Subject: Paster arms for our gravure reel stands

We build reel stands for rotary presses and need a paster arm for them, twenty a year. It is the swinging arm of a flying splicer. It comes down over the running web, presses it onto the pasted edge of the new reel, and cuts off the old web behind the splice. The press doesn't slow down for this.

The web is up to 1,600 mm wide and runs at 10 m/s under 150 to 400 N per metre of width. Pressing force must be adjustable from 120 to 220 N per metre. Pressing and cutting have separate signals, and each must be done within 0.2 s of its own. The arm lifts at least 55° in no more than 5 s, so that a reel can be changed. It must come down ready for the next splice without anyone reaching in, and stay where it is if air or current fails.

On the near side our stand has a self-aligning bearing of 40 mm bore. On the far side, 1.97 m away, are two machined pads, 710 mm apart. One is under the pivot, 97 mm below its axis; the other is 127 mm above the axis. Each takes two M12 at 70 mm with a 10 mm dowel between. The arm also works two roller-lever switches on the near side, one from its own stroke and one when the cutter fires. The web's last roller must be 50 mm in diameter, because our reel-speed control is scaled for it. The control takes up to 60 V DC.

The swinging part must stay within 1 m of the pivot, and everything within 2.4 m across the machine. Our hoist allows 280 kg, lift gear included.

The room has solvent vapour, so electrical parts must be flameproof or equally protected. You have 6 bar air, 220 V DC and 24 V DC.

Our works casts in sand, machines and welds. We won't pay for dies, and the tumbler takes nothing over 300 mm. Works cost should be near €30,000.

# The design

**What 10 m/s asks**

At 10 m/s, 0.2 s is 2 m of web. Nothing that has to build up force after the signal suits that, so the energy must already be waiting. The 50 mm roller turns 10 / (π × 0.05) = 64 times a second, and a slim roller 1.6 m long may well resonate below that. The web pulls the nose up with 400 × 1.6 = 640 N. These three facts shape the arm.

**Two frames and a torque tube**

A single central boom would stand in the web's way, so I put a side frame at each edge, 1,780 mm over their outer faces. The web comes over a 90 mm rear roller, back under a 127 mm roller round the pivot, past the cutter and presser, and under the nose roller at 773 mm.

The lift drives only the far end, so the shaft must carry the near frame. Between the lowest and highest tension the load on each frame changes by 200 N, or 155 N m at the pivot. A solid 70 mm shaft would twist 1.8 times as much as a 114.3 × 4 mm tube and weigh 47 kg against 17. The tube keeps the nose roller level within 0.2 mm a metre either side of the middle tension. It is welded to 70 mm stubs, and the pivot roller turns round it.

The frames are sand castings in A356 aluminium, 44 mm deep in the beam with 9 mm walls. Iron would add about 40 kg for the lift to raise. Weldments would need every boss set separately; the pattern places them all at once. Each hub is split, with a keyed cap. One ear closes on a packing that is ground to level the rollers.

**The nose roller**

On hinged ends, a 50 × 3 mm tube of this length first bends at about 51 Hz, in steel or aluminium. That is 8 m/s, inside the working range. An 80 mm roller would clear it, but the diameter is the customer's. What remains is to hold the ends straight, which can raise the frequency up to 2.27 times.

So the journals stand still, pressed into the frames, and reach into the roller. Each carries a 61806 and a 6203 bearing 140 mm apart in a bonded sleeve. The tube is aluminium because a light one asks less of its supports. A hexagon tie and an angle bar below it keep the frames' nose legs from tipping. I estimate 80 Hz with the frames' give, so rated speed is 0.80 of critical. That must be tested.

A chain to the tachogenerator would run at 10.9 m/s; dry, it could run hot or spark in your solvent vapour. So an antistatic toothed belt, on wheels of 36 and 24 teeth, drives a flameproof tachogenerator: 3,820 × 1.5 = 5,730 rpm, which gives 57 V. The belt is set to 30 N in each strand. That pulls on the tachogenerator's shaft with 60 N, and its order asks for bearings that take this.

**Pressing and cutting**

Air cylinders for both would have to fill after the signal. Instead, latches hold brush and knife cocked against springs, and a solenoid only knocks each latch away.

A pressing roller would need an even reel. I use a bristle brush 1,640 mm long, in five segments that each give 3°. Two springs pull at about 425 N each when the brush is down, 57 mm from its shaft. That is 48 N m, or about 200 N per metre at the bristle tips, which then press down 145 mm from the shaft. With the brush's own weight I estimate up to 300, and 250 to 100 with the eye bolts let out by 5 to 17 mm.

The knife is six serrated spring-steel blades covering 1,632 mm, on a 60 × 3 mm tube. Two springs stretched 73 mm at 2.2 N/mm pull 160 N each, about 20 N m in all. Polyurethane buffers end both strokes. The latches, knife cam and brush levers are case-hardened where they catch.

Recocking with cylinders would mean more valves, hoses and protected switches. A link from a fixed post and the arm form a parallelogram instead, so one crank keeps its direction while the arm rises. Two slotted links from it push brush and knife back past their latches, and leave them free when the arm is down. Roller levers on the cocking shaft and knife latch work the stand's switches.

**Keeping sparks in**

Each solenoid sits in a sand-cast iron housing. A welded box would have long seams to prove and still need the same joints. The flanges under the covers are 25 mm wide and ground. The end plate has a 35 mm spigot, and no screw passes the wall. I expect 215 N at the start of the 25 mm stroke, where a latch asks about 80. The magnets need a bench test.

**Lifting and holding**

The weight asks about 650 N m with the arm down. A flameproof geared motor with a brake would do it, but air is there already and a standard cylinder costs less. A 100 mm bore gives 4,712 N on a 137 mm effective lever, or 644 N m, which is too little. A 125 mm bore gives 7,363 N: 1,006 N m down and 858 up, where the weight asks less. It lies between two steel cheeks that stand on the customer's pads; the outer one carries the far bearing.

A spring-applied rod lock holds 8,600 N, which is 1,175 N m down and 1,003 up. It also holds the arm during a splice, when web (495 N m), brush (up to 265) and resting air pressure (66) together exceed the weight.

**Making it twenty times a year**

Patterns serve the frames, brush arms and housings. Levers, links and cheeks are laser-cut plate, journals and sleeves are turned, and the pivot and knife shafts are welded and then ground between centres. Pieces over 300 mm that miss the tumbler get machined chamfers where edges matter. Bearings, cylinder, valves, coils, toothed belt, tachogenerator and buffers are bought.

**Cables, assembly and service**

Three 7 mm cables enter the near stub beside the pivot roller and run through the hollow shaft, leaving by a 16 mm sleeve to a junction box on the outer cheek. They twist there instead of looping across the web. Hoses stay on the fixed side.

Rollers, brush, knife and solenoids are built on the bench. They enter the near frame on a surface table; the far frame slides on, and then the pivot shaft is clamped in. The toothed belt is endless, so it goes in with the tachogenerator, and the nose roller's toothed wheel then slides into it. The blades go on before the knife springs are hooked. For blade work, a plunger in the far frame blocks the wound-back knife. A loose hand lever winds it on the bench, and must come off before running. It must be held until the latch catches, or the springs sweep it round with the knife. After that it drops out of its open seat when let go, unless its tip rests on the bench.

**Check against the brief**

- Web width: met. The shortest roller is 1,622 mm and the blades cover 1,632.
- 10 m/s: to be tested, at 0.80 of the estimated critical speed.
- Pressing force: an estimated 100 to 250 N per metre; to be tested.
- 0.2 s: to be tested. I reckon 25 ms for the plunger and 50 for the swing, plus the coil's rise.
- Lift angle: met, 65°. Time: about 4 s, set by throttles; to be tested.
- Ready after lowering: met by the cocking links, which push the brush 3° and the knife 4° past their latches at the top.
- Holding without air or current: met, 1,003 N m at the least against 650.
- Bearing and pads: met. The near journal is 40 mm; 1.97 m away, soles 710 mm apart lie 97 mm below and 127 above the axis, each with two M12 at 70 mm and a 10 mm dowel.
- Switches: both roller levers are drawn, but the cutter's roller moves only 5.5 mm. The travel that the stand's switch needs must be asked for.
- Last roller: met, 50 mm. Speed signal: 57 V of the 60 allowed, so the tachogenerator's order must still limit its voltage to 4% over nominal.
- Supplies: met, with 6 bar for the cylinder, 220 V DC for the magnets and 24 V DC for the valves.
- Swing radius: met, 870 mm. Width: met, about 2.2 m with the cable loop.
- Mass: to be weighed; I estimate 220 to 250 kg.
- Flameproofing: to be tested and certified.
- Cost: not costed; shop hours and bought parts must be added up against the €30,000 before release. Sand patterns, laser-cut levers, mechanical cocking and a standard cylinder serve it.

Weak spots: the light nose tube bows about 1.4 mm at full tension, the price of its critical speed. Whether the web creases there is open: the customer must say what bow it allows, and a smaller one needs a stiffer tube. A new toothed belt means taking the nose roller out. The pin holes in the brush shaft see an estimated 160 MPa against a fatigue limit of 185, so they need an endurance run.

design.py (build123d, millimetres) builds the pieces and their assembly, and ends with product, the parts list, where each made piece names the folder of its shop programs. Its other words: bodies: what moves as one, the first standing still; joins: how the copies of a body hold; joints: a tree, each at 0 in the pose drawn; after: joints that move first; holds_by: the pair that keeps a setting, or hand, or load; loose: taken away before the rest moves; stops: copies that meet at the end of a range; loops: pins that close a linkage; couples: gears, screws, belts and cables; followers: pushed along until they touch; springs: their two ends; cables: drawn only; order: each copy with the way it comes from, and how far; show: about six seconds of the product at work; stands: false if it is held, hung or bolted down; mounted: what a wall, door or bench holds; part_of: the larger machine; carries: the load of its use; yearly: how many are made in a year; spec: the ratings, loads, sizes and flows of such a product; drives: what moves each axis; tools: tool points with their payload. Part 1 of 5:

FILE: design.py
"""Paster arm of a flying reel splicer, flameproof version.

Flat and cast pieces are drawn in the side view: their x runs toward the nose, their y up, their z toward the near side.
Places in the side view are measured from the pivot; a depth Y is measured from the near frame's outer face.
"""
import math
from functools import cache

from build123d import *


def polar(radius, angle):
    return Vector(radius, 0).rotate(Axis.Z, angle)


def heading(way):
    return math.degrees(math.atan2(way.Y, way.X))


def across(y):
    """The same depth, measured from the far frame."""
    return WIDTH - y


# Layout
WIDTH = 1780  # over the frames' outer faces
PIVOT = Vector(0, 0)
REAR = Vector(0, 156)  # rear roller
NOSE = Vector(773, 4)  # nose roller
KNIFE = Vector(259, 39)  # knife shaft
BRUSH = Vector(696, 91)  # brush shaft
COCK = Vector(285, 147)  # cocking shaft
SPINDLE = Vector(236, 86)  # knife latch
POST = Vector(334, 110)  # knife buffer
TIE = Vector(545, 174)
NOSE_TIE = Vector(825, 207)
HOOK = Vector(728, 200)  # pivot of the brush latch
SOLENOIDS = (Vector(124, 319), Vector(489, 365))  # for the knife, for the brush
SOLENOID_Y = 84
LIFT, KNIFE_THROW, BRUSH_THROW, SEGMENT_GIVE = 65, 55, 9, 3  # degrees
PAWL_RELEASE, HOOK_RELEASE = 6.3, 9  # degrees, to the latches' buffers
KNIFE_OVERTRAVEL, BRUSH_OVERTRAVEL = 4, 3  # degrees past the latches with the arm up: twice the links' play and the shafts' twist
WEB_SPEED = 10  # m/s, rated
END_FLOAT = 0.5
RUNNING = 0.05  # a journal's play
PILOT_PLAY, WELD_PLAY = 0.1, 0.2
BOND_PLAY = 0.02  # a roller's bonded end is turned to suit its socket, with 0.03 at most, so that the roller runs true
KNIFE_GRIP, PLUG_GRIP, SLEEVE_GRIP = 0.04, 0.04, 0.02  # the light-alloy seats are so much smaller than the outer rings: P7 at the knife and in the pivot roller, N7 in the nose roller
PIVOT_TRUING, ROLLER_TRUING = 0.3, 0.5  # stock a side on the welded shafts, which are straightened and then ground between centres
LEAD_IN, EDGE_BREAK = 0.5, 0.5
PITCH = {3: 0.5, 4: 0.7, 5: 0.8, 6: 1, 8: 1.25, 10: 1.5, 12: 1.75, 14: 2, 16: 1.5, 20: 1.5, 20.955: 1.814, 27: 1.5}
CLEARANCE = {3: 3.4, 4: 4.5, 5: 5.5, 6: 6.6, 8: 9, 10: 11, 12: 13.5, 14: 15.5}
SPOT_FACE = {6: 16, 8: 18, 20: 30}

# Side frames
FRAME_T = 46  # parting face to the hub's outer face
BEAM_T, BEAM_EDGE, FRAME_WALL = 44, 9, 9
FOOT_RISE = BEAM_T - 0.5
DRAFT, STOCK = 1.5, 2
HUB_SLANT, HUB_D, HUB_GAP = 24, 120, 0.5
HUB_SCREW_PITCH, HUB_CAP_W, HUB_CAP_DEPTH, HUB_CAP_T = 89, 114, 50, 42
PACKING_W = 20
BEAM = [(-43, 46, 12), (445, 248, 80), (837, 248, 18), (837, 170, 300), (831, 42, 12), (781, 42, 12), (781, 170, 18), (660, 165, 300), (459, 147, 50), (4, -63, 12)]
FOOT = [(774, -23), (826, -23, 2), (826, -4, 2), (837, -4, 2), (836, 44, 2), (830, 51, 4), (829, 60), (783, 60), (780, 38, 12), (764, 28)]
REAR_LUG = [(35, 169), (-35, 143), (-4, 65, 10), (-18, 53), (6, 40), (90, 70), (92, 99), (63, 93, 14)]
BRUSH_LUG = [(669, 91), (723, 91), (725, 165, 6), (735, 172), (735, 180), (658, 180), (658, 169), (668, 163, 6)]
KNIFE_LUG = [(250, 45), (284, 33), (292, 72), (250, 65)]
POCKETS = [[(24, 64), (163, 121), (203, 39), (64, -25)], [(330, 190), (447, 239), (478, 239), (466, 158), (362, 113)],
           [(572, 239), (612, 239), (612, 170), (572, 167)], [(654, 239), (708, 239), (708, 177), (654, 174)],
           [(750, 239), (808, 239), (808, 179), (750, 179)]]  # the nose leg is solid
PAD, PAD_W, PAD_H = Vector(812, 209), 23, 44
TOP_PAD = [(267, 166), (267, 193, 2), (302, 193), (302, 176)]  # on the beam, behind the stroke lever
INNER_Y = 49.5  # faces of the inner bosses
REAR_SEAT_Y, BRUSH_SEAT_Y, KNIFE_SEAT_Y, BOSS_Y, COCK_BOSS_Y = 8, 5, 22, -4, -5
BOSS_D, COCK_BOSS_D, SPINDLE_BOSS_D = 38, 74, 50
KNIFE_SEAT, KNIFE_SEAT_FLAT, BEAM_SLOPE = (68, 61), 16, 25  # the knife cap's seat ends at the beam
SHOE_AT, SHOE_SLANT, SHOE_SEAT_L = Vector(834, -3), 105, 43
SHOE_T, SHOE_W, SHOE_LEG, SHOE_DROP, SHOE_BEND, SHOE_R, SHOE_TOE, SHOE_SCREWS = 4, 38, 37, 6, 75, 6, 6, (10, 28)
BAR_AT, BAR_SLANT, BAR_W, BAR_LEG, BAR_T, BAR_Y = Vector(779, 61), 15, 60, 20, 5, 70
BAR_SCREW, BAR_SCREW_Y, BAR_LUG_Y, BAR_THREAD = 46, 86, 100, 14
BAR_LUG = [(37, -STOCK - 1), (53, -STOCK - 1), (53, 21), (40, 21)]  # its rear flank leans away from the belt's front run
BRACKET_T, BRACKET_TOP, BRACKET_REACH, BRACKET_PAD = 16, 72, 90, 124
GUSSETS = ([(305, 175), (305, 390), (311, 390), (365, 351, 20), (365, 217, 14), (388, 222), (388, 205)],
           [(670, 238), (670, 436), (678, 436), (776, 359, 45), (785, 312), (785, 238)])
GUSSET_RIB = [(777, 312), (766, 357), (773, 360), (786, 314), (786, 247, 12), (802, 247), (802, 238), (760, 238), (760, 247), (777, 247, 12)]

# Pivot shaft
PIVOT_D, JOURNAL_D = 70, 40
PIVOT_TUBE_D, PIVOT_WALL, PIVOT_TUBE_Y = 114.3, 4, 104  # a torque tube: at the least web tension and at the most, the nose roller is level within 0.2 mm a metre
PIVOT_DISC_Y, PIVOT_DISC_T, PIVOT_DISC_BORE = 100, 12, 54
NEAR_END_Y, NEAR_SHOULDER_Y, STUB_SPIGOT = -67, -45, 24
COLLAR_T, COLLAR_SCREW = 18, 3  # thickness; angle of its set screw
KEY_W, KEY_H, KEY_SEAT, KEY_TOP, HUB_KEY_L, DRIVE_KEY_L = 20, 12, 7.5, 4.9, 40, 100  # DIN 6885 A
KEY_ANGLE = HUB_SLANT + 180
CABLE_BORE, CABLE_MOUTH, CABLE_ENTRY_Y, STUB_WELL_D, STUB_WELL_Y = 20, 2, 61, 40, 48  # the cables enter beside the web, and turn in the near stub's well
CABLE_YS, GLAND_D, GLAND_L = (150, 190, 230), 20, 15  # M20 x 1.5; a flameproof gland has ten turns

# Cable clips
P_CLIP_D = 7  # diameter of the cable, pipe or hose that it holds
P_CLIP_W = 12  # width of the steel band
P_CLIP_T = 0.8  # thickness of the band
P_CLIP_LINER = 1.5  # thickness of the rubber under the band
P_CLIP_BEND = 1.5  # inner radius of the upper leg's bend
P_CLIP_HOLE = 5.3  # screw hole
P_CLIP_HX = 12.0  # from the bundle's axis to the screw
P_CLIP_END = 18.0  # from the bundle's axis to the legs' end
P_CLIP_RUN = 4.36  # straight rubber on the lower leg
P_CLIP_ARC = 278  # how far the rubber goes round the loop
P_CLIP_WIDE = 14.4  # width over the rubber
CLIP_RISE, CLIP_LEGS = P_CLIP_D / 2 + P_CLIP_LINER + P_CLIP_T, 2 * P_CLIP_T + 0.2
CLIP_THREAD, BRACKET_CLIP = 12, Vector(305.5, 262)

# Rollers and caps
# The web comes from behind, over the rear roller, back between it and the pivot roller, round and under that, past knife and brush, and under the nose roller.
REAR_D, REAR_WALL = 90, 3
NOSE_D, NOSE_WALL = 50, 3  # light, and held straight at both ends, it stays under its critical speed
REAR_FACE_Y, NOSE_FACE_Y, ROLLER_RIM, ROLLER_SPIGOT = 56, 70, 4, 16
REAR_NECK, NOSE_NECK = 26, 31
SOCKET_CUT, SOCKET_OVER = 0.5, 1  # the light-alloy tubes' ends are bored out by so much a side, and so far past their spigots
SHELL_D, SHELL_WALL, SHELL_FACE_Y, PLUG_L, PLUG_BORE = 127, 3, 78, 16, 85  # the pivot roller, which turns round the torque tube
PIVOT_BEARING, PIVOT_SEAL = (PIVOT_D, 90, 10), (84.5, 0.5)  # 61814-2RZ, and how its seals are sunk
CIRCLIP_T, CIRCLIP_GROOVE, CIRCLIP_SLOT = 2.5, 67, 2.65  # DIN 471 70 x 2.5
CIRCLIP_BACK, CIRCLIP_LUG, CIRCLIP_LUG_W, CIRCLIP_GAP, CIRCLIP_HOLE = 6.6, 8.1, 6, 7.7, 3
REAR_BEARING, NOSE_BEARING, SLEEVE_BEARING = (20, 42, 12), (17, 40, 12), (30, 42, 7)  # 6004-2RS, 6203-2RZ, 61806-RZ
NOSE_BEARING_Y, SLEEVE_BEARING_Y = 218, 81  # at a nose journal's tip, and in the sleeve's mouth
ROLLER_FLOAT = 1.5  # the far bearings slide so much each way in their seats
NOSE_HEAD_D, NOSE_HEAD_YS, NOSE_SHOULDER_D, NOSE_SEAT_OVER = 34, (4, 43), 24, 4  # the nose journals, whose seats stand past their bearings
NOSE_GRIP = 0.05  # of a journal's head in the frame
GREASE_WAY, GREASE_HOLE, GREASE_HOLE_Y = (10, 96), 3, 96  # from the cap's nipple to the open side of the bearing in the sleeve's mouth
NOSE_SLEEVE_L, NOSE_SLEEVE_RIM, NOSE_SLEEVE_LEAD, NOSE_SLEEVE_WAY, NOSE_SLEEVE_BORE = 164, 20, 4, 40.4, 35
REAR_BORE, NOSE_BORE, KNIFE_CAP_FLAT, CAP_RECESS = 36, NOSE_NECK + 0.5, 15.5, 26
CAP_T, CAP_SPIGOT, CAP_D, CAP_PCD, REAR_CAP_D, REAR_CAP_PCD = 6, 3, 56, 42, 80, 66
REAR_SCREWS, NOSE_SCREWS, BRUSH_SCREWS, KNIFE_SCREWS = (16, 136, 256), (88, 208, 328), (90, 210, 330), (14, 254)

# Toothed belt and tachogenerator
BELT_PITCH, BELT_TEETH, BELT_W, BELT_Y = 5, 112, 9, 58  # HTD 5M
BELT_LAND, BELT_BACK, BELT_TOOTH = 0.57, 1.17, (2.9, 2.06)  # from the pitch line in to the land, and out to the back; a tooth's width and height
NOSE_TEETH, TACHO_TEETH, BELT_SLANT = 36, 24, 86
SPROCKET_T, SPROCKET_L, SPROCKET_SCREW = 10, 27, 12.5
SPROCKET_FLANGE = (5, 1.5)  # over the rim's diameter; thickness
NOSE_HUB_D, NOSE_HUB_BORE, SPROCKET_PIN, SPROCKET_PIN_Y = 43, 33, (4, 8), 75  # the nose sprocket is pinned in its sleeve, and turns clear round the journal
FREE_TEETH = BELT_TEETH - (NOSE_TEETH + TACHO_TEETH) / 2
BELT_CENTRES = BELT_PITCH / 4 * (FREE_TEETH + math.sqrt(FREE_TEETH ** 2 - 2 * ((NOSE_TEETH - TACHO_TEETH) / math.pi) ** 2))
TACHO = NOSE + polar(BELT_CENTRES, BELT_SLANT)
TACHO_D, TACHO_L, TACHO_SHAFT, TACHO_PILOT, TACHO_Y, TACHO_PLATE_T = 56, 90, 8, 25, 70, 4
TACHO_SCREWS = [polar(21, a) for a in (60, 180, 300)]
TACHO_POSTS, TACHO_EAR = (Vector(818, 232), Vector(824, 182)), Vector(816, 255)  # the lower post stands clear of the belt's front run
BELT_TAKE_UP = (-2, 6)  # the plate's travel in its slots
NOSE_TIE_FLATS, NOSE_TIE_BOSS_D, NOSE_TIE_THREAD, NOSE_STUD_L, NOSE_TIE_ROOM = 14, 19, 18, 30, 9  # the nose tie passes through a notch in the plate

# Flameproof solenoids, from the middle of the housing
CASE_W, CASE_H, CASE_R, CASE_JOINT, CASE_FLANGE, FLAME_PATH, CASE_WALL = 196, 222, 38, 64, 12, 25, 8
COVER_BOLTS = [(x, y) for x in (-49, 0, 49) for y in (-100, 100)] + [(x, y) for x in (-87, 87) for y in (-61, 0, 61)]
COVER_T, COVER_SEAT, SHROUD_D, SHROUD_BORE, SHROUD_H, SHROUD_MOUTH = 12, 11, 36, 24, 8, 19
PANEL_W, PANEL_H, PANEL_RISE, RIB_W, RIB_RISE = 135, 159, 5, 13, 6
NAME_PADS, NAME_PAD_RISE = [(28, 44, (2, -54)), (40, 44, (9, 54)), (10, 104, (-58, 0))], 1  # width, height, place
CASE_FRONT, CASE_REAR, MAGNET_SEAT = 99, -110, 72
END_BOLTS, END_PLATE_T, END_PLATE_H, END_PLATE_W, END_BORE = [(70, 0), (-70, 0), (0, 40), (0, -40)], 10, 164, 108, 50
LID_AT, LID_SLANT, LID_L, LID_W, LID_T, DOME_L, DOME_W, DOME_H = (34, 140, 26), 35, 126, 88, 10, 96, 70, 27
LID_BOLTS, LID_THREAD, TERMINAL_POCKET, TERMINAL_SCREWS, LEAD_HOLE = (104, 66), 14, (80, 44, 30), 10, -26
EARTH_SCREW, EARTH_THREAD, LEAD_D = 29, 9, 14
LEAD_SEAL_D, LEAD_SEAL_L, LEAD_SEAL_HEAD, LEAD_WAY = 16, 16, (19, 5), 50  # M16 x 1.5
GLAND_UP, GLAND_FACE, GLAND_THREAD, GLAND_DEPTH = 133, -24, 18, 28
NECK_D, NECK_PILOT, NECK_FLANGE, NECK_FLANGE_T, NECK_SCREWS = 76, 40, 88, 8, (70, 66)
NECK_SCREW_THREAD, NECK_SPIGOT, NECK_NOSE_D, NECK_RELIEF = 15, 22, 27, (24.6, 3)  # M27 x 1.5
FOOT_FACE, FOOT_T, FOOT_H, FOOT_W, FOOT_STUDS, FOOT_RELIEF = 173, 20, 118, 84, (94, 44), (64, 3)
MAGNET_D, POT_BORE, COIL_L, ARMATURE_D, ARMATURE_L = 110, 96, 66, 40, 68
CORE_SPIGOT, CORE_THREAD, CORE_DISC, CORE_STEP, POLE_L, POT_BASE, SPRING_WELL = 4, 17, 18, 8, 16, 10, 32
STROKE, ROD_D, ROD_TIP, ROD_SCREW, ROD_THREAD = 25, 16, 200, 12, 18
SHIM_T, BACK_STOP_L = 2, 10  # polyurethane at both ends of the stroke: it cushions the armature, and keeps it off the iron
VENT_AT, TOMMY_D, TOMMY_AT = 13, 6, 8
CUT_OUT, CUT_OUT_AT = (7, 3, 12), Vector(36, -2)  # a thermal fuse, bedded in the coil's end
POLE_FACE = MAGNET_SEAT - CORE_DISC - CORE_STEP - POLE_L
ARMATURE_FACE = POLE_FACE - STROKE

# Brush, from its shaft
BRUSH_SHAFT_D, BRUSH_TILT, BRUSH_Y, ARM_PITCH, ARMS = 30, 8, 70, 205, 8
BRUSH_BUSH, ARM_BUSH = (BRUSH_SHAFT_D, 34, 30), (BRUSH_SHAFT_D, 34, 20)
ARM_HUB_D, ARM_HUB_W, ARM_W, ARM_WEB, ARM_STOCK, ARM_FOOT, ARM_FOOT_T, ARM_LUG, ARM_LUG_D = 56, 24, 20, 7, 1.5, (40, 66), 9, 5, 20
BRUSH_ARM = [(-158, -28), (-2, -25), (-14, 18), (-32, 1, 12), (-158, -18)]
PLATE_ARM = [(4, 25), (-126, 60, 20), (-142, 60, 4), (-142, 40.5), (-122, 40.5, 6), (-16, -12)]
PLATE_ARM_PANEL = [(-26, 28), (-112, 51), (-114, 44), (-34, 4)]
BACK_AT, BACK_W, BACK_T, BACK_GAP = Vector(-172, -33), 75, 20, 1
TUFTS, TUFT_PITCH, TUFT_ROWS, TUFT_D, TUFT_ROOT, BRISTLE_L = 8, 8, 16, 4.5, 8, 38  # rows to each arm
BACK_SCREWS, BACK_PILOT = 4 * ARM_PITCH / TUFT_ROWS, (2.8, 17)
SEGMENTS = [(0,), (1, 2), (3, 4), (5, 6), (7,)]  # the arms that carry each back
STEM, STEM_FOOT_D, STEM_FOOT_T, STEM_FOOT_DROP, STEM_L, STEM_SEAT = Vector(-171, -35), 24, 12, 10, 90, 27
STEM_SLOT, STEM_SLOT_SHIFT, STEM_SLEEVE, STEM_FLANGE = (14, 8), 1, (12, 7), (16, 1.6)
PLATE_AT, PLATE_W, PLATE_T = Vector(-176, 39), 100, 6
RIB_X, PLATE_RIB, PLATE_ARM_X, PLATE_SEAT_END = -152, (16, 10), -134, -122
ARM_YS = [BRUSH_Y + (k + 0.5) * ARM_PITCH for k in range(ARMS)]
PLATE_ARM_YS = [y + (ARM_HUB_W + END_FLOAT) * side for y, side in zip(ARM_YS, (1, 1, -1, 1, -1, 1, -1, -1))]
STEM_YS = [y - ARM_LUG - STEM_FOOT_T / 2 for y in ARM_YS]
RIB_SCREW_YS = [85 + k * (WIDTH - 170) / 4 for k in range(5)]

# Levers and latches inside the frames
LEVER_T, LEVER_Y, HOOK_T, CROSS_PIN, CATCH_PLAY = 12, INNER_Y + END_FLOAT, 15, 6, 0.05
PIN_D, STOUT_PIN_D, PIN_LOBE = 10, 12, 22
KNIFE_SPRING_Y, BRUSH_SPRING_Y, LATCH_SPRING_Y = 101, 94, 90
BRUSH_LEVER_L, BRUSH_LEVER_W, BRUSH_LEVER_HUB, BRUSH_LEVER_PIN = 111, 20, 50, 8
BRUSH_LEVER_TIP = (7, 23)  # its width at the tip, and the length of its taper
BRUSH_SPRING_PIN, BRUSH_PIN = Vector(0, 60), Vector(0, 80)  # on the levers, on the crank
BUFFER_D, BUFFER_L, LATCH_BUFFER_L = 20, 32, 10  # the brush brings each long one 6 J; the knife brings each of its softer ones 7 J, in 9 mm
STOP_LUG, STOP_LUG_Y, STOP_Y = (18, 24), 70, 58  # the cast lugs that carry the buffers
BRUSH_STOP_AT, PAWL_STOP_AT, HOOK_STOP_AT = 100, 38, 110  # along each lever
LATCH_HUB, LATCH_W, HOOK_BITE, HOOK_RAMP = 28, 20, 4, 30
HOOK_BUSH = (STOUT_PIN_D, 14, HOOK_T)
HOOK_TAIL, HOOK_ANCHOR = Vector(772, 262), Vector(766, 343)
CAM_D, CAM_TOOTH, CAM_ANGLE, PAWL_LINE, PAWL_W = 52, 30, 172, 27, 10
PAWL_TAIL, PAWL_KNEES = Vector(256, 166), (Vector(277, 183), Vector(326, 187))
PAWL_ANCHOR = PAWL_TAIL + polar((HOOK_ANCHOR - HOOK_TAIL).length, 209)  # both latches take the same spring
PUSH_PINS = [at + Vector(ROD_TIP + PIN_D / 2, up) for at, up in zip(SOLENOIDS, (5, -2))]
EYE_REACH, EYE_D = 30, 18  # the eye bolts, from the tie: springs and weight press the brush on with 300 N a metre, and with 250 to 100 when they are let out by 5 to 17
EYE_SLANT = heading(BRUSH + BRUSH_SPRING_PIN - TIE)  # in line with their springs

STEM_SPRING, ROD_SPRING = (1.6, 17, 9, 52), (1.6, 24, 8, 70)  # a stem gives 16 to 35 N before its sleeve meets the plate
BRUSH_SPRING, KNIFE_SPRING, LATCH_SPRING = (5, 35, 10, 103), (3.2, 28, 31, 161), (1.6, 16, 20, 62)

KNIFE_TUBE_D, KNIFE_WALL = 60, 3  # a shot of 15 J whips the tube 5 mm, with 110 MPa, and tilts its ends half a degree
KNIFE_BEARING, KNIFE_BALL = (20, 35, 12), (29, 16)  # the spherical plain bearing GE 20, which tilts 9 degrees; its ball's diameter and width
KNIFE_FIT, CAM_SEAT_D, LEVER_SEAT_D, LEVER_SEAT_L = 0.02, 25, 30, 17
KNIFE_HUB_D, KNIFE_LEVER_HUB, SADDLE = 44, 55, (-25, 65)
KNIFE_BAR_AT, KNIFE_BAR, KNIFE_BAR_Y = Vector(73, 39), (30, 16), 66
KNIFE_ARM_YS = (74, 618, across(618), across(74))
POST_BAR, POST_FRONT = (30, 20), 17.5
STRIKE = heading(POST - KNIFE) + math.degrees(math.asin((POST_FRONT + BUFFER_L) / (POST - KNIFE).length))
HORN = [(0, -24), (75, -35, 11), (76, 0, 4), (99, 0), (98, 12, 4), (0, 20)]  # its x is the face that strikes the buffer
HORN_PIN = polar(66, 111)  # so far out that the springs clear bar and blades with the knife wound right back
LOCK_D, LOCK_TRAVEL, LOCK_TIP_Y, LOCK_BOSS_D = 10, 10, 65, 28  # an index plunger in the far frame, with its knob outside
LOCK_SCREW, LOCK_THREAD, LOCK_HEAD, LOCK_KNOB = 16, 26, (19, 8), (25, 26)  # M16 x 1.5
LOCK_SETBACK = 1.5  # degrees: the plunger holds the cam's tooth 0.75 behind the pawl, so a tripped pawl drops back, and takes the knife when the plunger is drawn
LOCK = KNIFE + Vector(88, -LOCK_D / 2).rotate(Axis.Z, STRIKE + KNIFE_THROW + LOCK_SETBACK)
BLADES, BLADE_T, BLADE_SLANT, BLADE_R, BLADE_REACH, BLADE_LEG = 6, 1.5, 43, 6, 78, 18  # thrown, the teeth stand 72 below the pivot
BLADE_BEVEL, TEETH, TOOTH_H, BLADE_SCREWS = 14, 22, 8, (-110, 0, 110)
BLADE_PITCH = (KNIFE_ARM_YS[-1] - KNIFE_ARM_YS[0]) / BLADES
BLADE_YS = [KNIFE_ARM_YS[0] + (k + 0.5) * BLADE_PITCH for k in range(BLADES)]
ANCHOR, ANCHOR_SLANT, ANCHOR_SCREWS = Vector(455, 122), 52, (62, 92)
HANDLE_L, HANDLE_D, HANDLE_ANGLE, HANDLE_BUTT = 260, 10, -41, 18
HANDLE_REST, HANDLE_CLAW, HANDLE_WINDOW = 30, (48, 62), 12  # from the shaft: where the rest ends, and the claw; the room over the butt
KNIFE_CRANK_T, HANDLE_LUG = 15, (-13, 24)
PIVOT_HEIGHT = -(KNIFE + Vector(HANDLE_L, -HANDLE_D / 2).rotate(Axis.Z, HANDLE_ANGLE)).Y  # the hand lever's tip is the lowest point

# Roller levers outside the near frame
COCK_SHAFT_D, SPINDLE_D, TIE_D = 20, 12, 25
COCK_BUSH, SPINDLE_BUSH = (COCK_SHAFT_D, 26, 25), (SPINDLE_D, 16, 20)
STROKE_LEVER, STROKE_LEVER_T, STROKE_LEVER_ANGLE = (-29, 68, 50), 15, 72  # tail, tip, width
TRIP_LEVER, TRIP_LEVER_T, TRIP_LEVER_ANGLE = (-18, 61, 31), 12, 116
ROLLER_ARM, STROKE_ROLLER, TRIP_ROLLER = 50, (38, 12, 12), (20, 9, 8)  # diameter, width, stud
STROKE_LEVER_Y, TRIP_LEVER_Y = COCK_BOSS_Y - END_FLOAT, BOSS_Y - END_FLOAT
SPARE_PIN, SPARE_PIN_SLANT = Vector(254, 63), 7

# Cocking linkage outside the far frame
THRUST_T, CRANK_PIN_ANGLE = 2, 62
CRANK_Y = across(COCK_BOSS_Y) + THRUST_T + END_FLOAT
CRANK_FACE_Y = CRANK_Y + LEVER_T
LINK_T, LINK_W, LINK_PLAY, SLOT_RESERVE = 8, 26, 0.2, 2
LINK_Y = CRANK_FACE_Y + (PIN_D - LINK_T) / 2
RESET_PIN, BRUSH_COCK_PIN, KNIFE_COCK_PIN, KNIFE_CRANK_PIN = polar(72, 158), polar(36, 122), polar(55, -10), polar(40, 165)
RESET_POST_D, RESET_THREAD, RESET_GROOVE, RESET_TIP = 32, 22.5, (10, 1.25), 2  # the groove is for DIN 6799

# Lift drive on the far side
CHEEK_T, CHEEK_GAP, LINKAGE_ROOM = 10, 146, 30
CHEEK = [(-92, -94, 60), (30, -94, 8), (110, -40, 100), (660, 130, 50), (738, 130, 8), (738, 241, 42), (-92, 75, 80)]
INNER_WINDOWS = [(Vector(125, 38), 90, Vector(235, 68), 76), (Vector(385, 108), 66, Vector(610, 167), 40)]  # both ends, with their diameters
OUTER_WINDOWS = [(Vector(150, 46), 80, Vector(225, 66), 70), (Vector(560, 153), 56, Vector(630, 170), 52)]
CHEEK_FEET, CHEEK_FOOT, SOLE_DROP = (Vector(0, -82), Vector(710, 142)), (50, 25), 15  # their screws' middles; the section; from there to the sole
CHEEK_SCREWS, STAND_BOLTS, STAND_DOWEL = 28, 70, 10  # pitches of two M10 at each end and two M12 in the sole; the dowel between these
INNER_CHEEK_Y = CRANK_FACE_Y + LINKAGE_ROOM
OUTER_CHEEK_Y = INNER_CHEEK_Y + CHEEK_T + CHEEK_GAP
CHEEK_FACE_Y, DRIVE_Y = OUTER_CHEEK_Y + CHEEK_T, OUTER_CHEEK_Y - CHEEK_GAP / 2
FAR_SHOULDER_Y, FAR_END_Y = OUTER_CHEEK_Y - 18, CHEEK_FACE_Y + 56
DRIVE_PIN, DRIVE_PIN_D, DRIVE_LEVER_T, DRIVE_HUB_D, ROD_EYE_W, FOOT_EYE_W = polar(150, 70), 30, 20, 116, 37, 70
CYLINDER_BORE, CYLINDER_STROKE, CYLINDER_SHUT, PORT_D = 125, 160, 645, 20.955  # ISO 15552, G1/2; the ends of its stroke stop the arm
SWING, DOWN_L, UP_L = DRIVE_PIN.rotate(Axis.Z, LIFT) - DRIVE_PIN, CYLINDER_SHUT + RUNNING, CYLINDER_SHUT + CYLINDER_STROKE - RUNNING
CYLINDER_FOOT = DRIVE_PIN + polar(DOWN_L, heading(SWING) + math.degrees(math.acos((DOWN_L ** 2 + SWING.length ** 2 - UP_L ** 2) / (2 * DOWN_L * SWING.length))))
CHEEK_BORE = 80  # the inner cheek stands clear of the shaft, which runs in two self-aligning bearings only
CYLINDER_W, CYLINDER_TUBE_W, CYLINDER_ENDS, CYLINDER_CAP, CYLINDER_NOSE, PISTON_ROD_D = 140, 136, (50, 370), 55, (60, 46), 32
ROD_LOCK_D, ROD_LOCK_L, ROD_LOCK_FLANGE, ROD_LOCK_PORT = 100, 140, 12, 85
CYLINDER_BOLTS, CYLINDER_THREAD = 110, 22  # four M12 in the front cap, as ISO 15552 has them
SWITCH, SWITCH_PLACES = (30, 7, 7), ((130, -20), (290, -35))  # reed switches, over the piston at each end of its stroke
SENSOR_H, SENSOR_D, SENSOR_L = 32, 27, 85  # the pressure switch's banjo, and its body
SWITCH_UP = -(CYLINDER_TUBE_W + SWITCH[1]) / 2
SPACERS, SPACER_D, SPACER_PILOT, PIN_THREAD, PIN_WASHER_T = (Vector(305, 62), CYLINDER_FOOT), 25, 20, 24, 4
JUNCTION_BOX, VALVE, LOCK_VALVE = Vector(185, 52), Vector(485, 135), Vector(375, 120)
FLANGE_BOLTS, BOX_SCREWS, VALVE_SCREWS = 102, 176, 16

MIN = (Align.CENTER, Align.CENTER, Align.MIN)
MAX = (Align.CENTER, Align.CENTER, Align.MAX)


# Sketches and features that many pieces share

def outline(corners, radius=0):
    """A polygon of (x, y) or (x, y, corner radius)."""
    points = [Vector(*tuple(c)[:2]) for c in corners]
    if sum(a.cross(b).Z for a, b in zip(points, points[1:] + points[:1])) < 0:
        return outline(corners[::-1], radius)
    runs = []
    for k, (corner, p) in enumerate(zip(corners, points)):
        r = corner[2] if isinstance(corner, tuple) and len(corner) > 2 else radius
        back, on = (points[k - 1] - p).normalized(), (points[(k + 1) % len(points)] - p).normalized()
        half = math.acos(back.dot(on)) / 2
        reach = r / math.tan(half)
        runs.append([p + back * reach, p + (back + on).normalized() * (r / math.sin(half) - r), p + on * reach] if r else [p])
    edges = []
    for run, following in zip(runs, runs[1:] + runs[:1]):
        if len(run) > 1:
            edges.append(Edge.make_three_point_arc(*run))
        edges.append(Edge.make_line(run[-1], following[0]))
    return Face(Wire(edges))


def lever(a, da, b, db):
    """Two circles and the tangents between them."""
    way = heading(b - a)
    spread = math.degrees(math.acos((da - db) / 2 / (b - a).length))
    a1, a2, b1, b2 = a + polar(da / 2, way + spread), a + polar(da / 2, way - spread), b + polar(db / 2, way + spread), b + polar(db / 2, way - spread)
    return Face(Wire([Edge.make_line(a2, b2), Edge.make_three_point_arc(b2, b + polar(db / 2, way), b1),
                      Edge.make_line(b1, a1), Edge.make_three_point_arc(a1, a - polar(da / 2, way), a2)]))


def half_section(points):
    """The section of a turned piece, from (diameter, z)."""
    return Plane.XZ * Face(Wire.make_polygon([(d / 2, z) for d, z in points]))


def cut_round(points):
    add(Solid.revolve(half_section(points), 360, Axis.Z), mode=Mode.SUBTRACT)


def hole(d, depth):
    Cylinder(d / 2, depth, align=MAX, mode=Mode.SUBTRACT)


def drilled(d, depth):
    """A blind hole with the drill's point."""
    cut_round([(0, 0), (d, 0), (d, -depth), (0, -depth - 0.3 * d)])


def bore(d, depth):
    """A seat with a lead-in."""
    cut_round([(0, 0), (d + 2 * LEAD_IN, 0), (d, -LEAD_IN), (d, -depth), (0, -depth)])


def tapped(d, depth):
    """A blind thread, drilled three pitches deeper."""
    core, floor = round(d - PITCH[d] + 0.01, 1), -depth - 3 * PITCH[d]
    cut_round([(0, 0), (d, 0), (d, -depth), (core, -depth), (core, floor), (0, floor)])


def countersunk(d, depth):
    """For an ISO 10642 screw."""
    head, clear = 2.24 * d, CLEARANCE[d]
    cut_round([(0, 0), (head, 0), (clear, (clear - head) / 2), (clear, -depth), (0, -depth)])


def cross_hole(d, z, angle, length):
    with Locations(facing((0, 0, z), polar(1, angle))):
        Cylinder(d / 2, length, mode=Mode.SUBTRACT)


def facing(origin, normal):
    """A place whose z points along the normal."""
    return Location(Plane(origin=origin, z_dir=normal))


def lifted(point, z):
    return Vector(point.X, point.Y, z)


def drafted(face, z, amount, edge=0, draft=DRAFT):
    """A cast prism from level z, with its far edge rounded."""
    solid = Solid.extrude_taper(face, (0, 0, abs(amount)), draft)
    if edge:
        solid = solid.fillet(edge, solid.faces().sort_by(Axis.Z)[-1].edges())
    return Pos(0, 0, z) * (solid if amount > 0 else solid.mirror(Plane.XY))


def block(w, h, radius=0, at=(0, 0)):
    return Pos(*at) * outline([(x * w / 2, y * h / 2) for x, y in ((-1, -1), (1, -1), (1, 1), (-1, 1))], radius)


def disc(d, at=PIVOT):
    return Pos(at) * Face(Wire.make_circle(d / 2))


def with_bore(face, d):
    return Face(face.outer_wire(), [Wire.make_circle(d / 2)])


def blended(shapes, radius):
    """Faces merged into one, with the corners rounded where two of them meet."""
    face = shapes[0].fuse(*shapes[1:]).clean().face()
    own = [Vector(v) for shape in shapes for v in shape.vertices()]
    return face.fillet_2d(radius, [v for v in face.vertices() if min((Vector(v) - p).length for p in own) > 0.01])


def boss(at, d, z0, z1):
    """A cast boss from level z0, of diameter d at z1."""
    height = abs(z1 - z0)
    return facing(lifted(at, z0), (0, 0, z1 - z0)) * Solid.make_cone(d / 2 + height * math.tan(math.radians(DRAFT)), d / 2, height)


def turned(points):
    revolve(half_section(points), Axis.Z)


def chamfered(d, z0, z1, size=LEAD_IN):
    """A diameter from z0 to z1, where it ends in a chamfer."""
    return [(d, z0), (d, z1 - math.copysign(size, z1 - z0)), (d - 2 * size, z1)]


# Side frames. Their z is 0 at the parting, which is the inner face.

def level(y):
    return FRAME_T - y


def outer_bosses(near):
    """Place, diameter and depth of each machined face on the outside."""
    return [(PIVOT, HUB_D, 0), (NOSE, CAP_D + 2, 0), (REAR, REAR_CAP_D, REAR_SEAT_Y), (BRUSH, CAP_D + 2, BRUSH_SEAT_Y),
            (POST, BOSS_D, BOSS_Y), (TIE, BOSS_D, BOSS_Y), (COCK, COCK_BOSS_D, COCK_BOSS_Y),
            *([(SPINDLE, SPINDLE_BOSS_D, BOSS_Y)] if near else [(LOCK, LOCK_BOSS_D, 0), (NOSE_TIE, NOSE_TIE_BOSS_D, BOSS_Y)])]


def inner_studs(near):
    """Place, thread and depth of each tapped boss on the inside."""
    both = [(ANCHOR + polar(r, ANCHOR_SLANT), 8, INNER_Y) for r in ANCHOR_SCREWS]
    return both + ([(HOOK, 10, INNER_Y), (PAWL_ANCHOR, 8, INNER_Y), (HOOK_ANCHOR, 8, INNER_Y), (NOSE_TIE, 8, INNER_Y)] + [(p, 6, TACHO_Y) for p in TACHO_POSTS]) * near


def inner_bosses(near):
    plain = [(KNIFE, 46, INNER_Y), (BRUSH, 50, INNER_Y), (POST, 30, INNER_Y), (TIE, 30, INNER_Y),
             *([(SPINDLE, 30, INNER_Y)] if near else [(LOCK, LOCK_BOSS_D, LOCK_TIP_Y), (NOSE_TIE, NOSE_TIE_BOSS_D, INNER_Y)])]
    return plain + [(at, 2 * d + 3, y) for at, d, y in inner_studs(near)]


def stops(near):
    """The foot of each buffer on its lug, and the angle at which it faces its lever: the brush's, then the knife latch's and the hook's."""
    knee, push = heading(PAWL_KNEES[1] - PAWL_KNEES[0]), PUSH_PINS[1] - HOOK
    flank = heading(push) - math.degrees(math.acos((LATCH_HUB - PIN_LOBE) / 2 / push.length))
    levers = [(BRUSH, Vector(-BRUSH_LEVER_W / 2 - BUFFER_L, BRUSH_STOP_AT), 0, BRUSH_THROW),
              (SPINDLE, PAWL_KNEES[0] - SPINDLE + Vector(PAWL_STOP_AT, -LATCH_W / 2 - LATCH_BUFFER_L).rotate(Axis.Z, knee), knee + 90, -PAWL_RELEASE),
              (HOOK, Vector(LATCH_HUB / 2 + LATCH_BUFFER_L, HOOK_STOP_AT).rotate(Axis.Z, flank), flank + 180, -HOOK_RELEASE)]
    return [(pivot + foot.rotate(Axis.Z, turn), angle + turn) for pivot, foot, angle, turn in levers[:3 if near else 1]]


def stop_axes(near):
    return [Pos(at) * Rot(0, 0, angle) for at, angle in stops(near)]


def cap_screws(near):
    """Place and depth of the caps' screws."""
    rings = ((REAR, REAR_CAP_PCD, REAR_SCREWS, REAR_SEAT_Y), (NOSE, CAP_PCD, NOSE_SCREWS, 0), (BRUSH, CAP_PCD, BRUSH_SCREWS, BRUSH_SEAT_Y), (KNIFE, CAP_PCD, KNIFE_SCREWS, KNIFE_SEAT_Y))
    return [(at + polar(pcd / 2, a), y) for at, pcd, angles, y in rings[:3 + near] for a in angles]


HUB_AXES = Rot(0, 0, HUB_SLANT)
SHOE_AXES = Pos(SHOE_AT) * Rot(0, 0, SHOE_SLANT)
BAR_AXES = Pos(BAR_AT) * Rot(0, 0, BAR_SLANT)
SHOE_SEAT = SHOE_AXES * outline([(-12, 0), (SHOE_SEAT_L, 0, 5), (SHOE_SEAT_L, -20), (-12, -20)])
HUB_SEAT = HUB_AXES * (block(10, HUB_D + 10, at=(HUB_GAP - 5, 0)) + disc(PIVOT_D)).face()
EAR_BREAKS = [[(HUB_GAP + run, side * (HUB_D / 2 - EDGE_BREAK + run)) for run in (-3, 3)] for side in (1, -1)]  # chamfers across the tips of the hub's ears
HUB_SCREWS = [HUB_AXES * facing((HUB_GAP, side * HUB_SCREW_PITCH / 2, FRAME_T / 2), (-1, 0, 0)) for side in (1, -1)]
SHOE_HOLES = [SHOE_AXES * facing((x, 0, BEAM_T / 2), (0, -1, 0)) for x in SHOE_SCREWS]
BAR_HOLE = BAR_AXES * facing((BAR_SCREW, 0, level(BAR_SCREW_Y)), (0, -1, 0))
CLIP_HOLE = facing(lifted(BRACKET_CLIP, -BRACKET_REACH), (0, 0, -1))
STOP_HOLE = facing((-STOP_LUG[0] - 1, 0, level(STOP_Y)), (-1, 0, 0))


def boss_rims(bosses):
    """The edge round each faced boss."""
    return [disc(d + 2 * STOCK * math.tan(math.radians(DRAFT)), lifted(at, level(y))).wire() for at, d, y in bosses]


def open_rims(hub_z, shoe_z):
    """The edges of the two seats that are cut through the frame, on one of its sides."""
    return [Pos(0, 0, hub_z) * HUB_SEAT.wire(), Pos(0, 0, shoe_z) * SHOE_SEAT.wire()]


def edges_on(rim, edges):
    z = (rim @ 0).Z
    return [edge for edge in edges if abs((edge @ 0).Z - z) < 0.01 and max(rim.distance_to(edge @ t) for t in (0.3, 0.7)) < 0.01]


def knife_seat(inset=0):
    w, h = KNIFE_SEAT
    return Pos(KNIFE) * Rot(0, 0, BEAM_SLOPE) * block(w - 2 * inset, h - 2 * inset, 6, (0, KNIFE_SEAT_FLAT - h / 2))


def bracket_face(solenoid):
    return Location(Plane(lifted(solenoid + Vector(FOOT_FACE, 0), level(SOLENOID_Y)), x_dir=(0, 1, 0), z_dir=(-1, 0, 0)))


def bracket(solenoid, gusset, root):
    """The plate that carries a solenoid, with its pad and gusset; root is the beam's height there."""
    x, z, rim = solenoid.X + FOOT_FACE, solenoid.Y, BEAM_T - 1
    front, back, top = x + 1, x + BRACKET_T, z + BRACKET_TOP
    section = outline([(front, top), (front, root, 10), (front - 14, root - 2), (front - 14, root - 14), (back + 14, root - 8), (back + 14, root), (back, root, 10), (back, top)])
    side = outline([(root - 20, rim), (z + 30, rim), (top + 1, FRAME_WALL - 1), (top + 1, 20 - BRACKET_REACH), (top - 17, -BRACKET_REACH), (z - 67, -BRACKET_REACH), (z - 108, 0), (root - 20, 0)])
    bevelled = lambda low, high, run: outline([(x - run, low + run), (x + run, low - run), (x + run, high + run), (x - run, high - run)])
    plan = bevelled(z - BRACKET_PAD / 2, z + BRACKET_PAD / 2, 2 * STOCK)
    with BuildPart() as pad:  # its flanks slope at 45 degrees, so facing leaves no square edge
        add([drafted(plan, 0, reach, draft=1) for reach in (BEAM_T, -BRACKET_REACH)])
        extrude(Plane.XZ * bevelled(10 - BRACKET_REACH, 6, 3 * STOCK), amount=top, both=True, mode=Mode.INTERSECT)
    with BuildPart() as part:
        add([drafted(section, 0, BEAM_T, draft=1), drafted(section, 0, -BRACKET_REACH - 1, draft=1), pad.part])
        extrude(Plane.YZ.offset(x - 20) * side, amount=60, dir=(1, 0, 0), mode=Mode.INTERSECT)
        add(drafted(outline(gusset), 0, FRAME_WALL, draft=2))
    return part.part


def frame_pockets():
    return [drafted(outline(corners, 10), 0, BEAM_T - FRAME_WALL, 5, 3) for corners in POCKETS]

@cache
def frame_casting(near):
    """A side frame as cast, with stock on the faces that are machined."""
    brackets = [bracket(*b) for b in zip(SOLENOIDS, GUSSETS, (187, 247))] if near else []
    with BuildPart() as rib:
        add(drafted(outline(GUSSET_RIB), 0, BEAM_T - 1, draft=1.2))
        extrude(Plane.YZ.offset(750) * outline([(312, BEAM_T), (362, FRAME_WALL - 2), (362, BEAM_T)]), amount=60, dir=(1, 0, 0), mode=Mode.SUBTRACT)
    with BuildPart() as frame:
        add(drafted(outline(BEAM), 0, BEAM_T, BEAM_EDGE))
        add([drafted(outline(FOOT), 0, FOOT_RISE, draft=1),
             drafted(outline(REAR_LUG), 0, level(REAR_SEAT_Y) - 1, 4),
             drafted(outline(BRUSH_LUG), 0, level(BRUSH_SEAT_Y) - 1, 3),
             drafted(outline(KNIFE_LUG), 0, level(KNIFE_SEAT_Y) - 1),
             drafted(block(PAD_W, PAD_H, 7, PAD), BEAM_T - 1, 3, draft=20)])
        add([boss(at, d, 0, level(y) + STOCK) for at, d, y in outer_bosses(near) + [(KNIFE, CAP_D - 2, KNIFE_SEAT_Y)]])
        with Locations(HUB_AXES * Pos(HUB_GAP - STOCK, 0, 0) * Rot(0, DRAFT, 0)):
            Box(HUB_D, HUB_D + 10, 4 * FRAME_T, align=(Align.MAX, Align.CENTER, Align.CENTER), mode=Mode.SUBTRACT)  # the hub is split on the shaft's axis
        Cone(PIVOT_D / 2 - STOCK - 2, PIVOT_D / 2 - STOCK, FRAME_T + STOCK, align=MIN, mode=Mode.SUBTRACT)
        if near:
            add([*brackets, rib.part, boss(HOOK_ANCHOR, 20, 0, FRAME_WALL + 2), drafted(outline(TOP_PAD), 0, BEAM_T - 2)])
        add(frame_pockets(), mode=Mode.SUBTRACT)
        add([boss(at, d, 0, level(y) - STOCK) for at, d, y in inner_bosses(near)])
        add(drafted(BAR_AXES * outline(BAR_LUG, 3), 0, level(BAR_LUG_Y), draft=1))  # lug for the nose bar
        lug = block(STOP_LUG[0] + STOCK, STOP_LUG[1], 3, ((STOCK - STOP_LUG[0]) / 2, 0))
        add([drafted(axes * lug, 0, level(STOP_LUG_Y), draft=1) for axes in stop_axes(near)])
    return frame.part


def frame_seats(near):
    """Place, then diameter and depth of the seat, then the diameter of the rest of the hole: from outside, and from inside."""
    room = 0 if near else 2 * ROLLER_FLOAT
    outside = [(REAR, REAR_SEAT_Y, REAR_BEARING[1], room + CAP_SPIGOT + REAR_BEARING[2], REAR_BORE), (NOSE, 0, NOSE_HEAD_D, NOSE_HEAD_YS[1], NOSE_BORE),
               (COCK, COCK_BOSS_Y, *COCK_BUSH[1:], COCK_SHAFT_D + 2)]
    inside = [(BRUSH, INNER_Y, *BRUSH_BUSH[1:], BRUSH_SHAFT_D + 2), (KNIFE, INNER_Y, KNIFE_BEARING[1] - KNIFE_GRIP, (KNIFE_BALL[1] + KNIFE_BEARING[2]) / 2, KNIFE_BALL[0] + 1)]
    inside += [(SPINDLE, INNER_Y, SPINDLE_BUSH[1], INNER_Y - BOSS_Y, SPINDLE_BUSH[1])] * near
    return outside, inside


@cache
def side_frame(near):
    casting = frame_casting(near)
    outside, inside = frame_seats(near)
    with BuildPart() as frame:
        add(casting)
        extrude([disc(d + 4, lifted(at, level(y))) for at, d, y in outer_bosses(near)], amount=STOCK + 1, mode=Mode.SUBTRACT)
        extrude([disc(d + 2, lifted(at, level(y))) for at, d, y in inner_bosses(near)], amount=-STOCK - 1, mode=Mode.SUBTRACT)
        extrude(Pos(0, 0, level(KNIFE_SEAT_Y)) * knife_seat(), amount=FRAME_T, mode=Mode.SUBTRACT)
        extrude(SHOE_SEAT, amount=FRAME_T, mode=Mode.SUBTRACT)
        with Locations(BAR_AXES * Pos(BAR_SCREW, 0, level(BAR_Y - 2))):
            Box(30, 10, BAR_LUG_Y, align=(Align.CENTER, Align.MAX, Align.MAX), mode=Mode.SUBTRACT)
        with Locations(*[axes * Pos(0, 0, level(STOP_Y - BUFFER_D / 2 - 1)) for axes in stop_axes(near)]):
            Box(STOCK + 1, STOP_LUG[1] + 2, STOP_LUG_Y, align=(Align.MIN, Align.CENTER, Align.MAX), mode=Mode.SUBTRACT)
        with Locations(*[axes * STOP_HOLE for axes in stop_axes(near)]):
            hole(6, STOP_LUG[0] + 2)
        with Locations(HUB_AXES * Pos(HUB_GAP, 0, 0)):
            Box(20, HUB_D + 10, 3 * FRAME_T, align=(Align.MAX, Align.CENTER, Align.CENTER), mode=Mode.SUBTRACT)
        with Locations((0, 0, FRAME_T)):
            hole(PIVOT_D, FRAME_T)
        flat = frame.edges().filter_by(Plane.XY)
        rims = boss_rims(outer_bosses(near) + inner_bosses(near)) + open_rims(FRAME_T, FOOT_RISE) + open_rims(0, 0)
        chamfer([edge for rim in rims for edge in edges_on(rim, flat)], EDGE_BREAK)
        extrude([HUB_AXES * outline([a, b, (a[0], b[1])]) for a, b in EAR_BREAKS], amount=FRAME_T, mode=Mode.SUBTRACT)
        for seats, way in ((outside, 1), (inside, -1)):
            for at, y, d, depth, through in seats:
                with Locations(facing(lifted(at, level(y)), (0, 0, way))):
                    bore(d, depth)
                    hole(through, 60)
        with Locations(*[lifted(at, level(y)) for at, y in cap_screws(near)]):
            tapped(4, 10)
        with Locations(lifted(POST, level(BOSS_Y)), lifted(TIE, level(BOSS_Y))):
            countersunk(12, 60)
        for thread in sorted({d for at, d, y in inner_studs(near)}):
            with Locations(*[facing(lifted(at, level(y)), (0, 0, -1)) for at, d, y in inner_studs(near) if d == thread]):
                tapped(thread, 2 * thread + 2)
        with Locations(*HUB_SCREWS):
            tapped(10, 24)
        with Locations(*SHOE_HOLES):
            tapped(5, 10)
        with Locations(BAR_HOLE):
            tapped(6, BAR_THREAD)
        if near:
            with Locations(CLIP_HOLE):
                tapped(5, CLIP_THREAD)
        else:
            with Locations(lifted(LOCK, FRAME_T)):
                tapped(LOCK_SCREW, LOCK_THREAD + 3)
                hole(LOCK_D, LOCK_TIP_Y)
            with Locations(lifted(NOSE_TIE, level(BOSS_Y))):
                hole(CLEARANCE[8], INNER_Y - BOSS_Y)
        for solenoid in SOLENOIDS * near:
            with Locations(bracket_face(solenoid)):
                Box(BRACKET_PAD + 10, 110, 10, align=MIN, mode=Mode.SUBTRACT)
                hole(ROD_D + 4, BRACKET_T + 1)
                with GridLocations(*FOOT_STUDS, 2, 2):
                    hole(10, BRACKET_T + 1)
    return frame.part


def make_near_frame():
    return side_frame(True)


def make_far_frame():
    """The near frame's mirror image, without the solenoids' brackets and the latches' bosses, and with the bosses for the knife's lock."""
    shape = side_frame(False)
    with BuildPart() as frame:
        add(shape)
        mirror(about=Plane.XY, mode=Mode.REPLACE)
    return frame.part


# Flameproof solenoids. The push rod points along x; the covers face z and -z.

ALONG_X = Location(Plane.YZ)  # sketches across the solenoid: their x is up, their y toward the near side
LID_AXES = Pos(*LID_AT) * Rot(LID_SLANT - 90, 0, 0)
GLAND_AXES = facing((LID_AT[0], GLAND_UP, GLAND_FACE), (0, 0, -1))
CASE_ROOM = (CASE_W - 2 * FLAME_PATH, CASE_H - 2 * FLAME_PATH)
LEAN = math.tan(math.radians(1))


def case_outline(w, h, r):
    """A rounded rectangle whose top and bottom fall away from the parting at x = 0."""
    fall = w / 2 * LEAN
    return outline([(-w / 2, fall - h / 2, r), (0, -h / 2), (w / 2, fall - h / 2, r), (w / 2, h / 2 - fall, r), (0, h / 2), (-w / 2, h / 2 - fall, r)])


def case_room(reach):
    """What the core leaves free; the magnet's seat stands into it."""
    with BuildPart() as room:
        extrude(block(*CASE_ROOM, CASE_R - FLAME_PATH), amount=reach, both=True)
        with Locations((MAGNET_SEAT - STOCK, 0, 0)):
            Box(10, MAGNET_D + 4, 3 * reach, align=(Align.MIN, Align.CENTER, Align.CENTER), mode=Mode.SUBTRACT)
    return room.part


@cache
def case_block():
    """The outside of a solenoid's body as cast."""
    web, joint, out = CASE_JOINT - CASE_FLANGE, CASE_JOINT + STOCK, CASE_W / 2 + 2
    waist = outline([(-out, -web - out * LEAN), (0, -web), (out, -web - out * LEAN), (out, web + out * LEAN), (0, web), (-out, web + out * LEAN)])
    faces = outline([(-out, -joint), (0, -joint - out * LEAN), (out, -joint), (out, joint), (0, joint + out * LEAN), (-out, joint)])
    corner = lambda v, w: (LID_AXES * Pos(0, v, w)).position
    seat = [corner(-LID_W / 2, STOCK + 1), corner(LID_W / 2 + 1, STOCK + 1)]
    box = outline([(70, seat[0].Z - 1), (seat[0].Y, seat[0].Z - 1), (seat[1].Y, seat[1].Z), (GLAND_UP + 15, GLAND_FACE - STOCK - 1), (70, GLAND_FACE - STOCK - 1)])
    with BuildSketch() as rear:
        Circle(46)
        Rectangle(36, END_PLATE_W + 2)
        SlotOverall(END_PLATE_H, 25)
        fillet(rear.vertices().filter_by(lambda v: abs(Vector(v).length - 46) < 0.1), 5)
    with BuildPart() as case:
        extrude(case_outline(CASE_W, CASE_H + 1, CASE_R), amount=joint + 5, both=True)
        extrude(Plane.XZ * faces, amount=CASE_H, both=True, mode=Mode.INTERSECT)
        extrude(Plane.XZ * waist, amount=CASE_H, both=True, mode=Mode.SUBTRACT)
        extrude(case_outline(CASE_ROOM[0] + 2 * CASE_WALL, CASE_ROOM[1] + 2 * CASE_WALL + 2, CASE_R - FLAME_PATH + CASE_WALL), amount=web + 4, both=True)
        add(ALONG_X * drafted(block(NECK_FLANGE + 6, 2 * web + 8), 60, CASE_FRONT + STOCK - 60, draft=1))
        add(ALONG_X * drafted(rear.face(), -60, CASE_REAR - STOCK + 60, draft=1))
        add([ALONG_X * drafted(box, 0, LID_AT[0] + way * LID_L / 2, draft=1) for way in (1, -1)])
    return case.part


def make_solenoid_body():
    outside, room = case_block(), case_room(CASE_H)
    with BuildPart() as case:
        add(outside)
        add(room, mode=Mode.SUBTRACT)
        with Locations((MAGNET_SEAT, 0, 0)):
            Box(10, MAGNET_D + 10, 3 * CASE_JOINT, align=(Align.MAX, Align.CENTER, Align.CENTER), mode=Mode.SUBTRACT)
        for side in (1, -1):
            with Locations(facing((0, 0, side * CASE_JOINT), (0, 0, side))):
                Box(2 * CASE_H, 2 * CASE_H, 10, align=MIN, mode=Mode.SUBTRACT)  # flame path
            with Locations(*[facing((x, y, side * CASE_JOINT), (0, 0, side)) for x, y in COVER_BOLTS]):
                tapped(8, CASE_FLANGE + 3)
        with Locations(ALONG_X * Pos(0, 0, CASE_FRONT)):
            Box(CASE_H, CASE_H, 10, align=MIN, mode=Mode.SUBTRACT)
            bore(NECK_PILOT, 30)
            with GridLocations(*NECK_SCREWS, 2, 2):
                tapped(6, NECK_SCREW_THREAD)  # blind: 8 mm of wall stays under each
        with Locations(ALONG_X * Pos(0, 0, CASE_REAR) * Rot(180, 0, 0)):
            Box(CASE_H, CASE_H, 10, align=MIN, mode=Mode.SUBTRACT)
            bore(END_BORE, 40)
            with Locations(*END_BOLTS):
                tapped(8, 12)
        with Locations(LID_AXES):
            Box(LID_L + 20, LID_W + 20, 10, align=MIN, mode=Mode.SUBTRACT)
            with GridLocations(*LID_BOLTS, 2, 2):
                tapped(6, LID_THREAD)
            with Locations((0, 0, -TERMINAL_POCKET[2])):
                with GridLocations(TERMINAL_SCREWS, 1, 2, 1):
                    tapped(3, 7)
                with Locations((LEAD_HOLE, 0)):
                    hole(LEAD_SEAL_D, LEAD_SEAL_L + 3)
                    hole(LEAD_SEAL_D - PITCH[LEAD_SEAL_D], LEAD_WAY)
                with Locations((EARTH_SCREW, 0)):
                    tapped(4, EARTH_THREAD)
        extrude(LID_AXES * block(*TERMINAL_POCKET[:2], 7), amount=-TERMINAL_POCKET[2], mode=Mode.SUBTRACT)  # terminal chamber
        with Locations(GLAND_AXES):
            Cylinder(SPOT_FACE[GLAND_D] / 2, 10, align=MIN, mode=Mode.SUBTRACT)
            hole(GLAND_D, GLAND_THREAD)  # M20 x 1.5 cable entry
            drilled(GLAND_D - PITCH[GLAND_D], GLAND_DEPTH)
    return case.part


def cover_recess():
    return drafted(block(PANEL_W - 8, PANEL_H - 8, 14), -STOCK, STOCK + COVER_T + PANEL_RISE - CASE_WALL, 5, 10)


@cache
def cover_casting():
    """z = 0 is the flame path."""
    top = COVER_T + PANEL_RISE
    slant = heading(Vector(PANEL_W, PANEL_H))
    with BuildSketch() as cross:
        for angle in (slant, -slant):
            SlotOverall(math.hypot(PANEL_W, PANEL_H) - 22, RIB_W + 3, rotation=angle)
        RectangleRounded(29, 31, 4)
    with BuildPart() as ribs:
        add(drafted(cross.face(), top - 1, RIB_RISE + 1, draft=25))
        revolve(half_section([(0, top - 1), (210, top - 1), (210, top), (40, top + RIB_RISE - 0.5), (0, top + RIB_RISE - 0.5)]), Axis.Z, mode=Mode.INTERSECT)
    shroud = [(SHROUD_BORE - 3, COVER_T - 1), (SHROUD_D + 1, COVER_T - 1), (SHROUD_D - 1, COVER_T + SHROUD_H), (SHROUD_BORE + 1, COVER_T + SHROUD_H)]
    with BuildPart() as ring:
        revolve(Plane.XZ * outline([(d / 2, z, 2.4 * (z > COVER_T)) for d, z in shroud]), Axis.Z)
        add(drafted(block(SHROUD_D, SHROUD_MOUTH, at=(SHROUD_D / 2, 0)), COVER_T + SHROUD_H + 1, -SHROUD_H - 3, draft=2), mode=Mode.SUBTRACT)
    with BuildPart() as cover:
        add(drafted(block(CASE_W + 4, CASE_H + 4, CASE_R), -STOCK, COVER_T + STOCK))
        with Locations(*[Location((x, y), 90 * round(heading(Vector(x, y)) / 90)) for x, y in COVER_BOLTS]):
            add(ring.part)  # each shroud opens toward the edge
        add(drafted(block(PANEL_W + 2, PANEL_H + 2, 4), COVER_T - 1, PANEL_RISE + 1, 1.5, 12))
        add(ribs.part)
        add([drafted(block(w, h, 1, at), top - 1, NAME_PAD_RISE + 1, draft=10) for w, h, at in NAME_PADS])
        add(drafted(block(CASE_W, CASE_H, CASE_R), -STOCK, 30), mode=Mode.INTERSECT)
        add(cover_recess(), mode=Mode.SUBTRACT)
    return cover.part


def make_solenoid_cover():
    casting = cover_casting()
    with BuildPart() as cover:
        add(casting)
        split(bisect_by=Plane.XY, keep=Keep.TOP)
        with Locations(*[(x, y, COVER_SEAT) for x, y in COVER_BOLTS]):
            Cylinder(SPOT_FACE[8] / 2, 2 * SHROUD_H, align=MIN, mode=Mode.SUBTRACT)
            hole(CLEARANCE[8], COVER_T)
    return cover.part


def lid_recess():
    return drafted(block(*TERMINAL_POCKET[:2], 10), -STOCK, STOCK + DOME_H - CASE_WALL, 4, 4)


@cache
def lid_casting():
    with BuildPart() as lid:
        add(drafted(block(LID_L, LID_W, 11), -STOCK, LID_T + STOCK))
        with GridLocations(*LID_BOLTS, 2, 2):
            add(drafted(Face(Wire.make_circle(13.5)), LID_T - 1, 7, 2, 5))  # shrouds
        add(drafted(block(DOME_L, DOME_W, 10), LID_T - 1, DOME_H - LID_T + 1, 6, 4))
        add(drafted(block(LID_L - 1, LID_W - 1, 11), -STOCK, DOME_H + 5), mode=Mode.INTERSECT)
        add(lid_recess(), mode=Mode.SUBTRACT)
    return lid.part


def make_terminal_lid():
    casting = lid_casting()
    with BuildPart() as lid:
        add(casting)
        split(bisect_by=Plane.XY, keep=Keep.TOP)
        with Locations((0, 0, LID_T - 1)), GridLocations(*LID_BOLTS, 2, 2):
            Cylinder(SPOT_FACE[6] / 2, DOME_H, align=MIN, mode=Mode.SUBTRACT)
            hole(CLEARANCE[6], LID_T)
    return lid.part


ARMATURE_BACK = ARMATURE_FACE - SHIM_T - ARMATURE_L
END_STOP = ARMATURE_BACK - BACK_STOP_L - CASE_REAR


@cache
def end_plate_casting():
    """z = 0 is the joint; the spigot is a flame path, and carries the armature's back stop."""
    tall, wide = END_PLATE_H / 2, END_PLATE_W / 2
    shape = outline([(tall, -12), (tall, 12), (34, wide), (-34, wide), (-tall, 12), (-tall, -12), (-34, -wide), (34, -wide)], 8)
    with BuildPart() as plate:
        add(drafted(shape, STOCK, -END_PLATE_T - STOCK, 1.5))
        add(boss(PIVOT, END_BORE + 2 * STOCK, STOCK, END_STOP + STOCK))
    return plate.part


def make_end_plate():
    casting = end_plate_casting()
    with BuildPart() as plate:
        add(casting)
        split(bisect_by=Plane.XY, keep=Keep.BOTTOM)
        turned([(0, 0), *chamfered(END_BORE - PILOT_PLAY, 0, END_STOP), (0, END_STOP)])
        with Locations((0, 0, END_STOP)):
            tapped(6, 11)
        with Locations(*[facing((x, y, -END_PLATE_T), (0, 0, -1)) for x, y in END_BOLTS]):
            countersunk(8, END_PLATE_T)
    return plate.part


NECK_L = FOOT_FACE - FOOT_T - CASE_FRONT - NECK_FLANGE_T
NECK_FACE = CASE_FRONT + NECK_FLANGE_T
NECK_ENDS = (POLE_FACE + SPRING_WELL - NECK_FACE, NECK_L + FOOT_T - 5)
NECK_SHOULDER = -NECK_FLANGE_T - NECK_SPIGOT
PILOT_D, ROD_WAY, ROD_BUSH = NECK_PILOT - PILOT_PLAY, ROD_D + 2, (ROD_D, 22, 25)
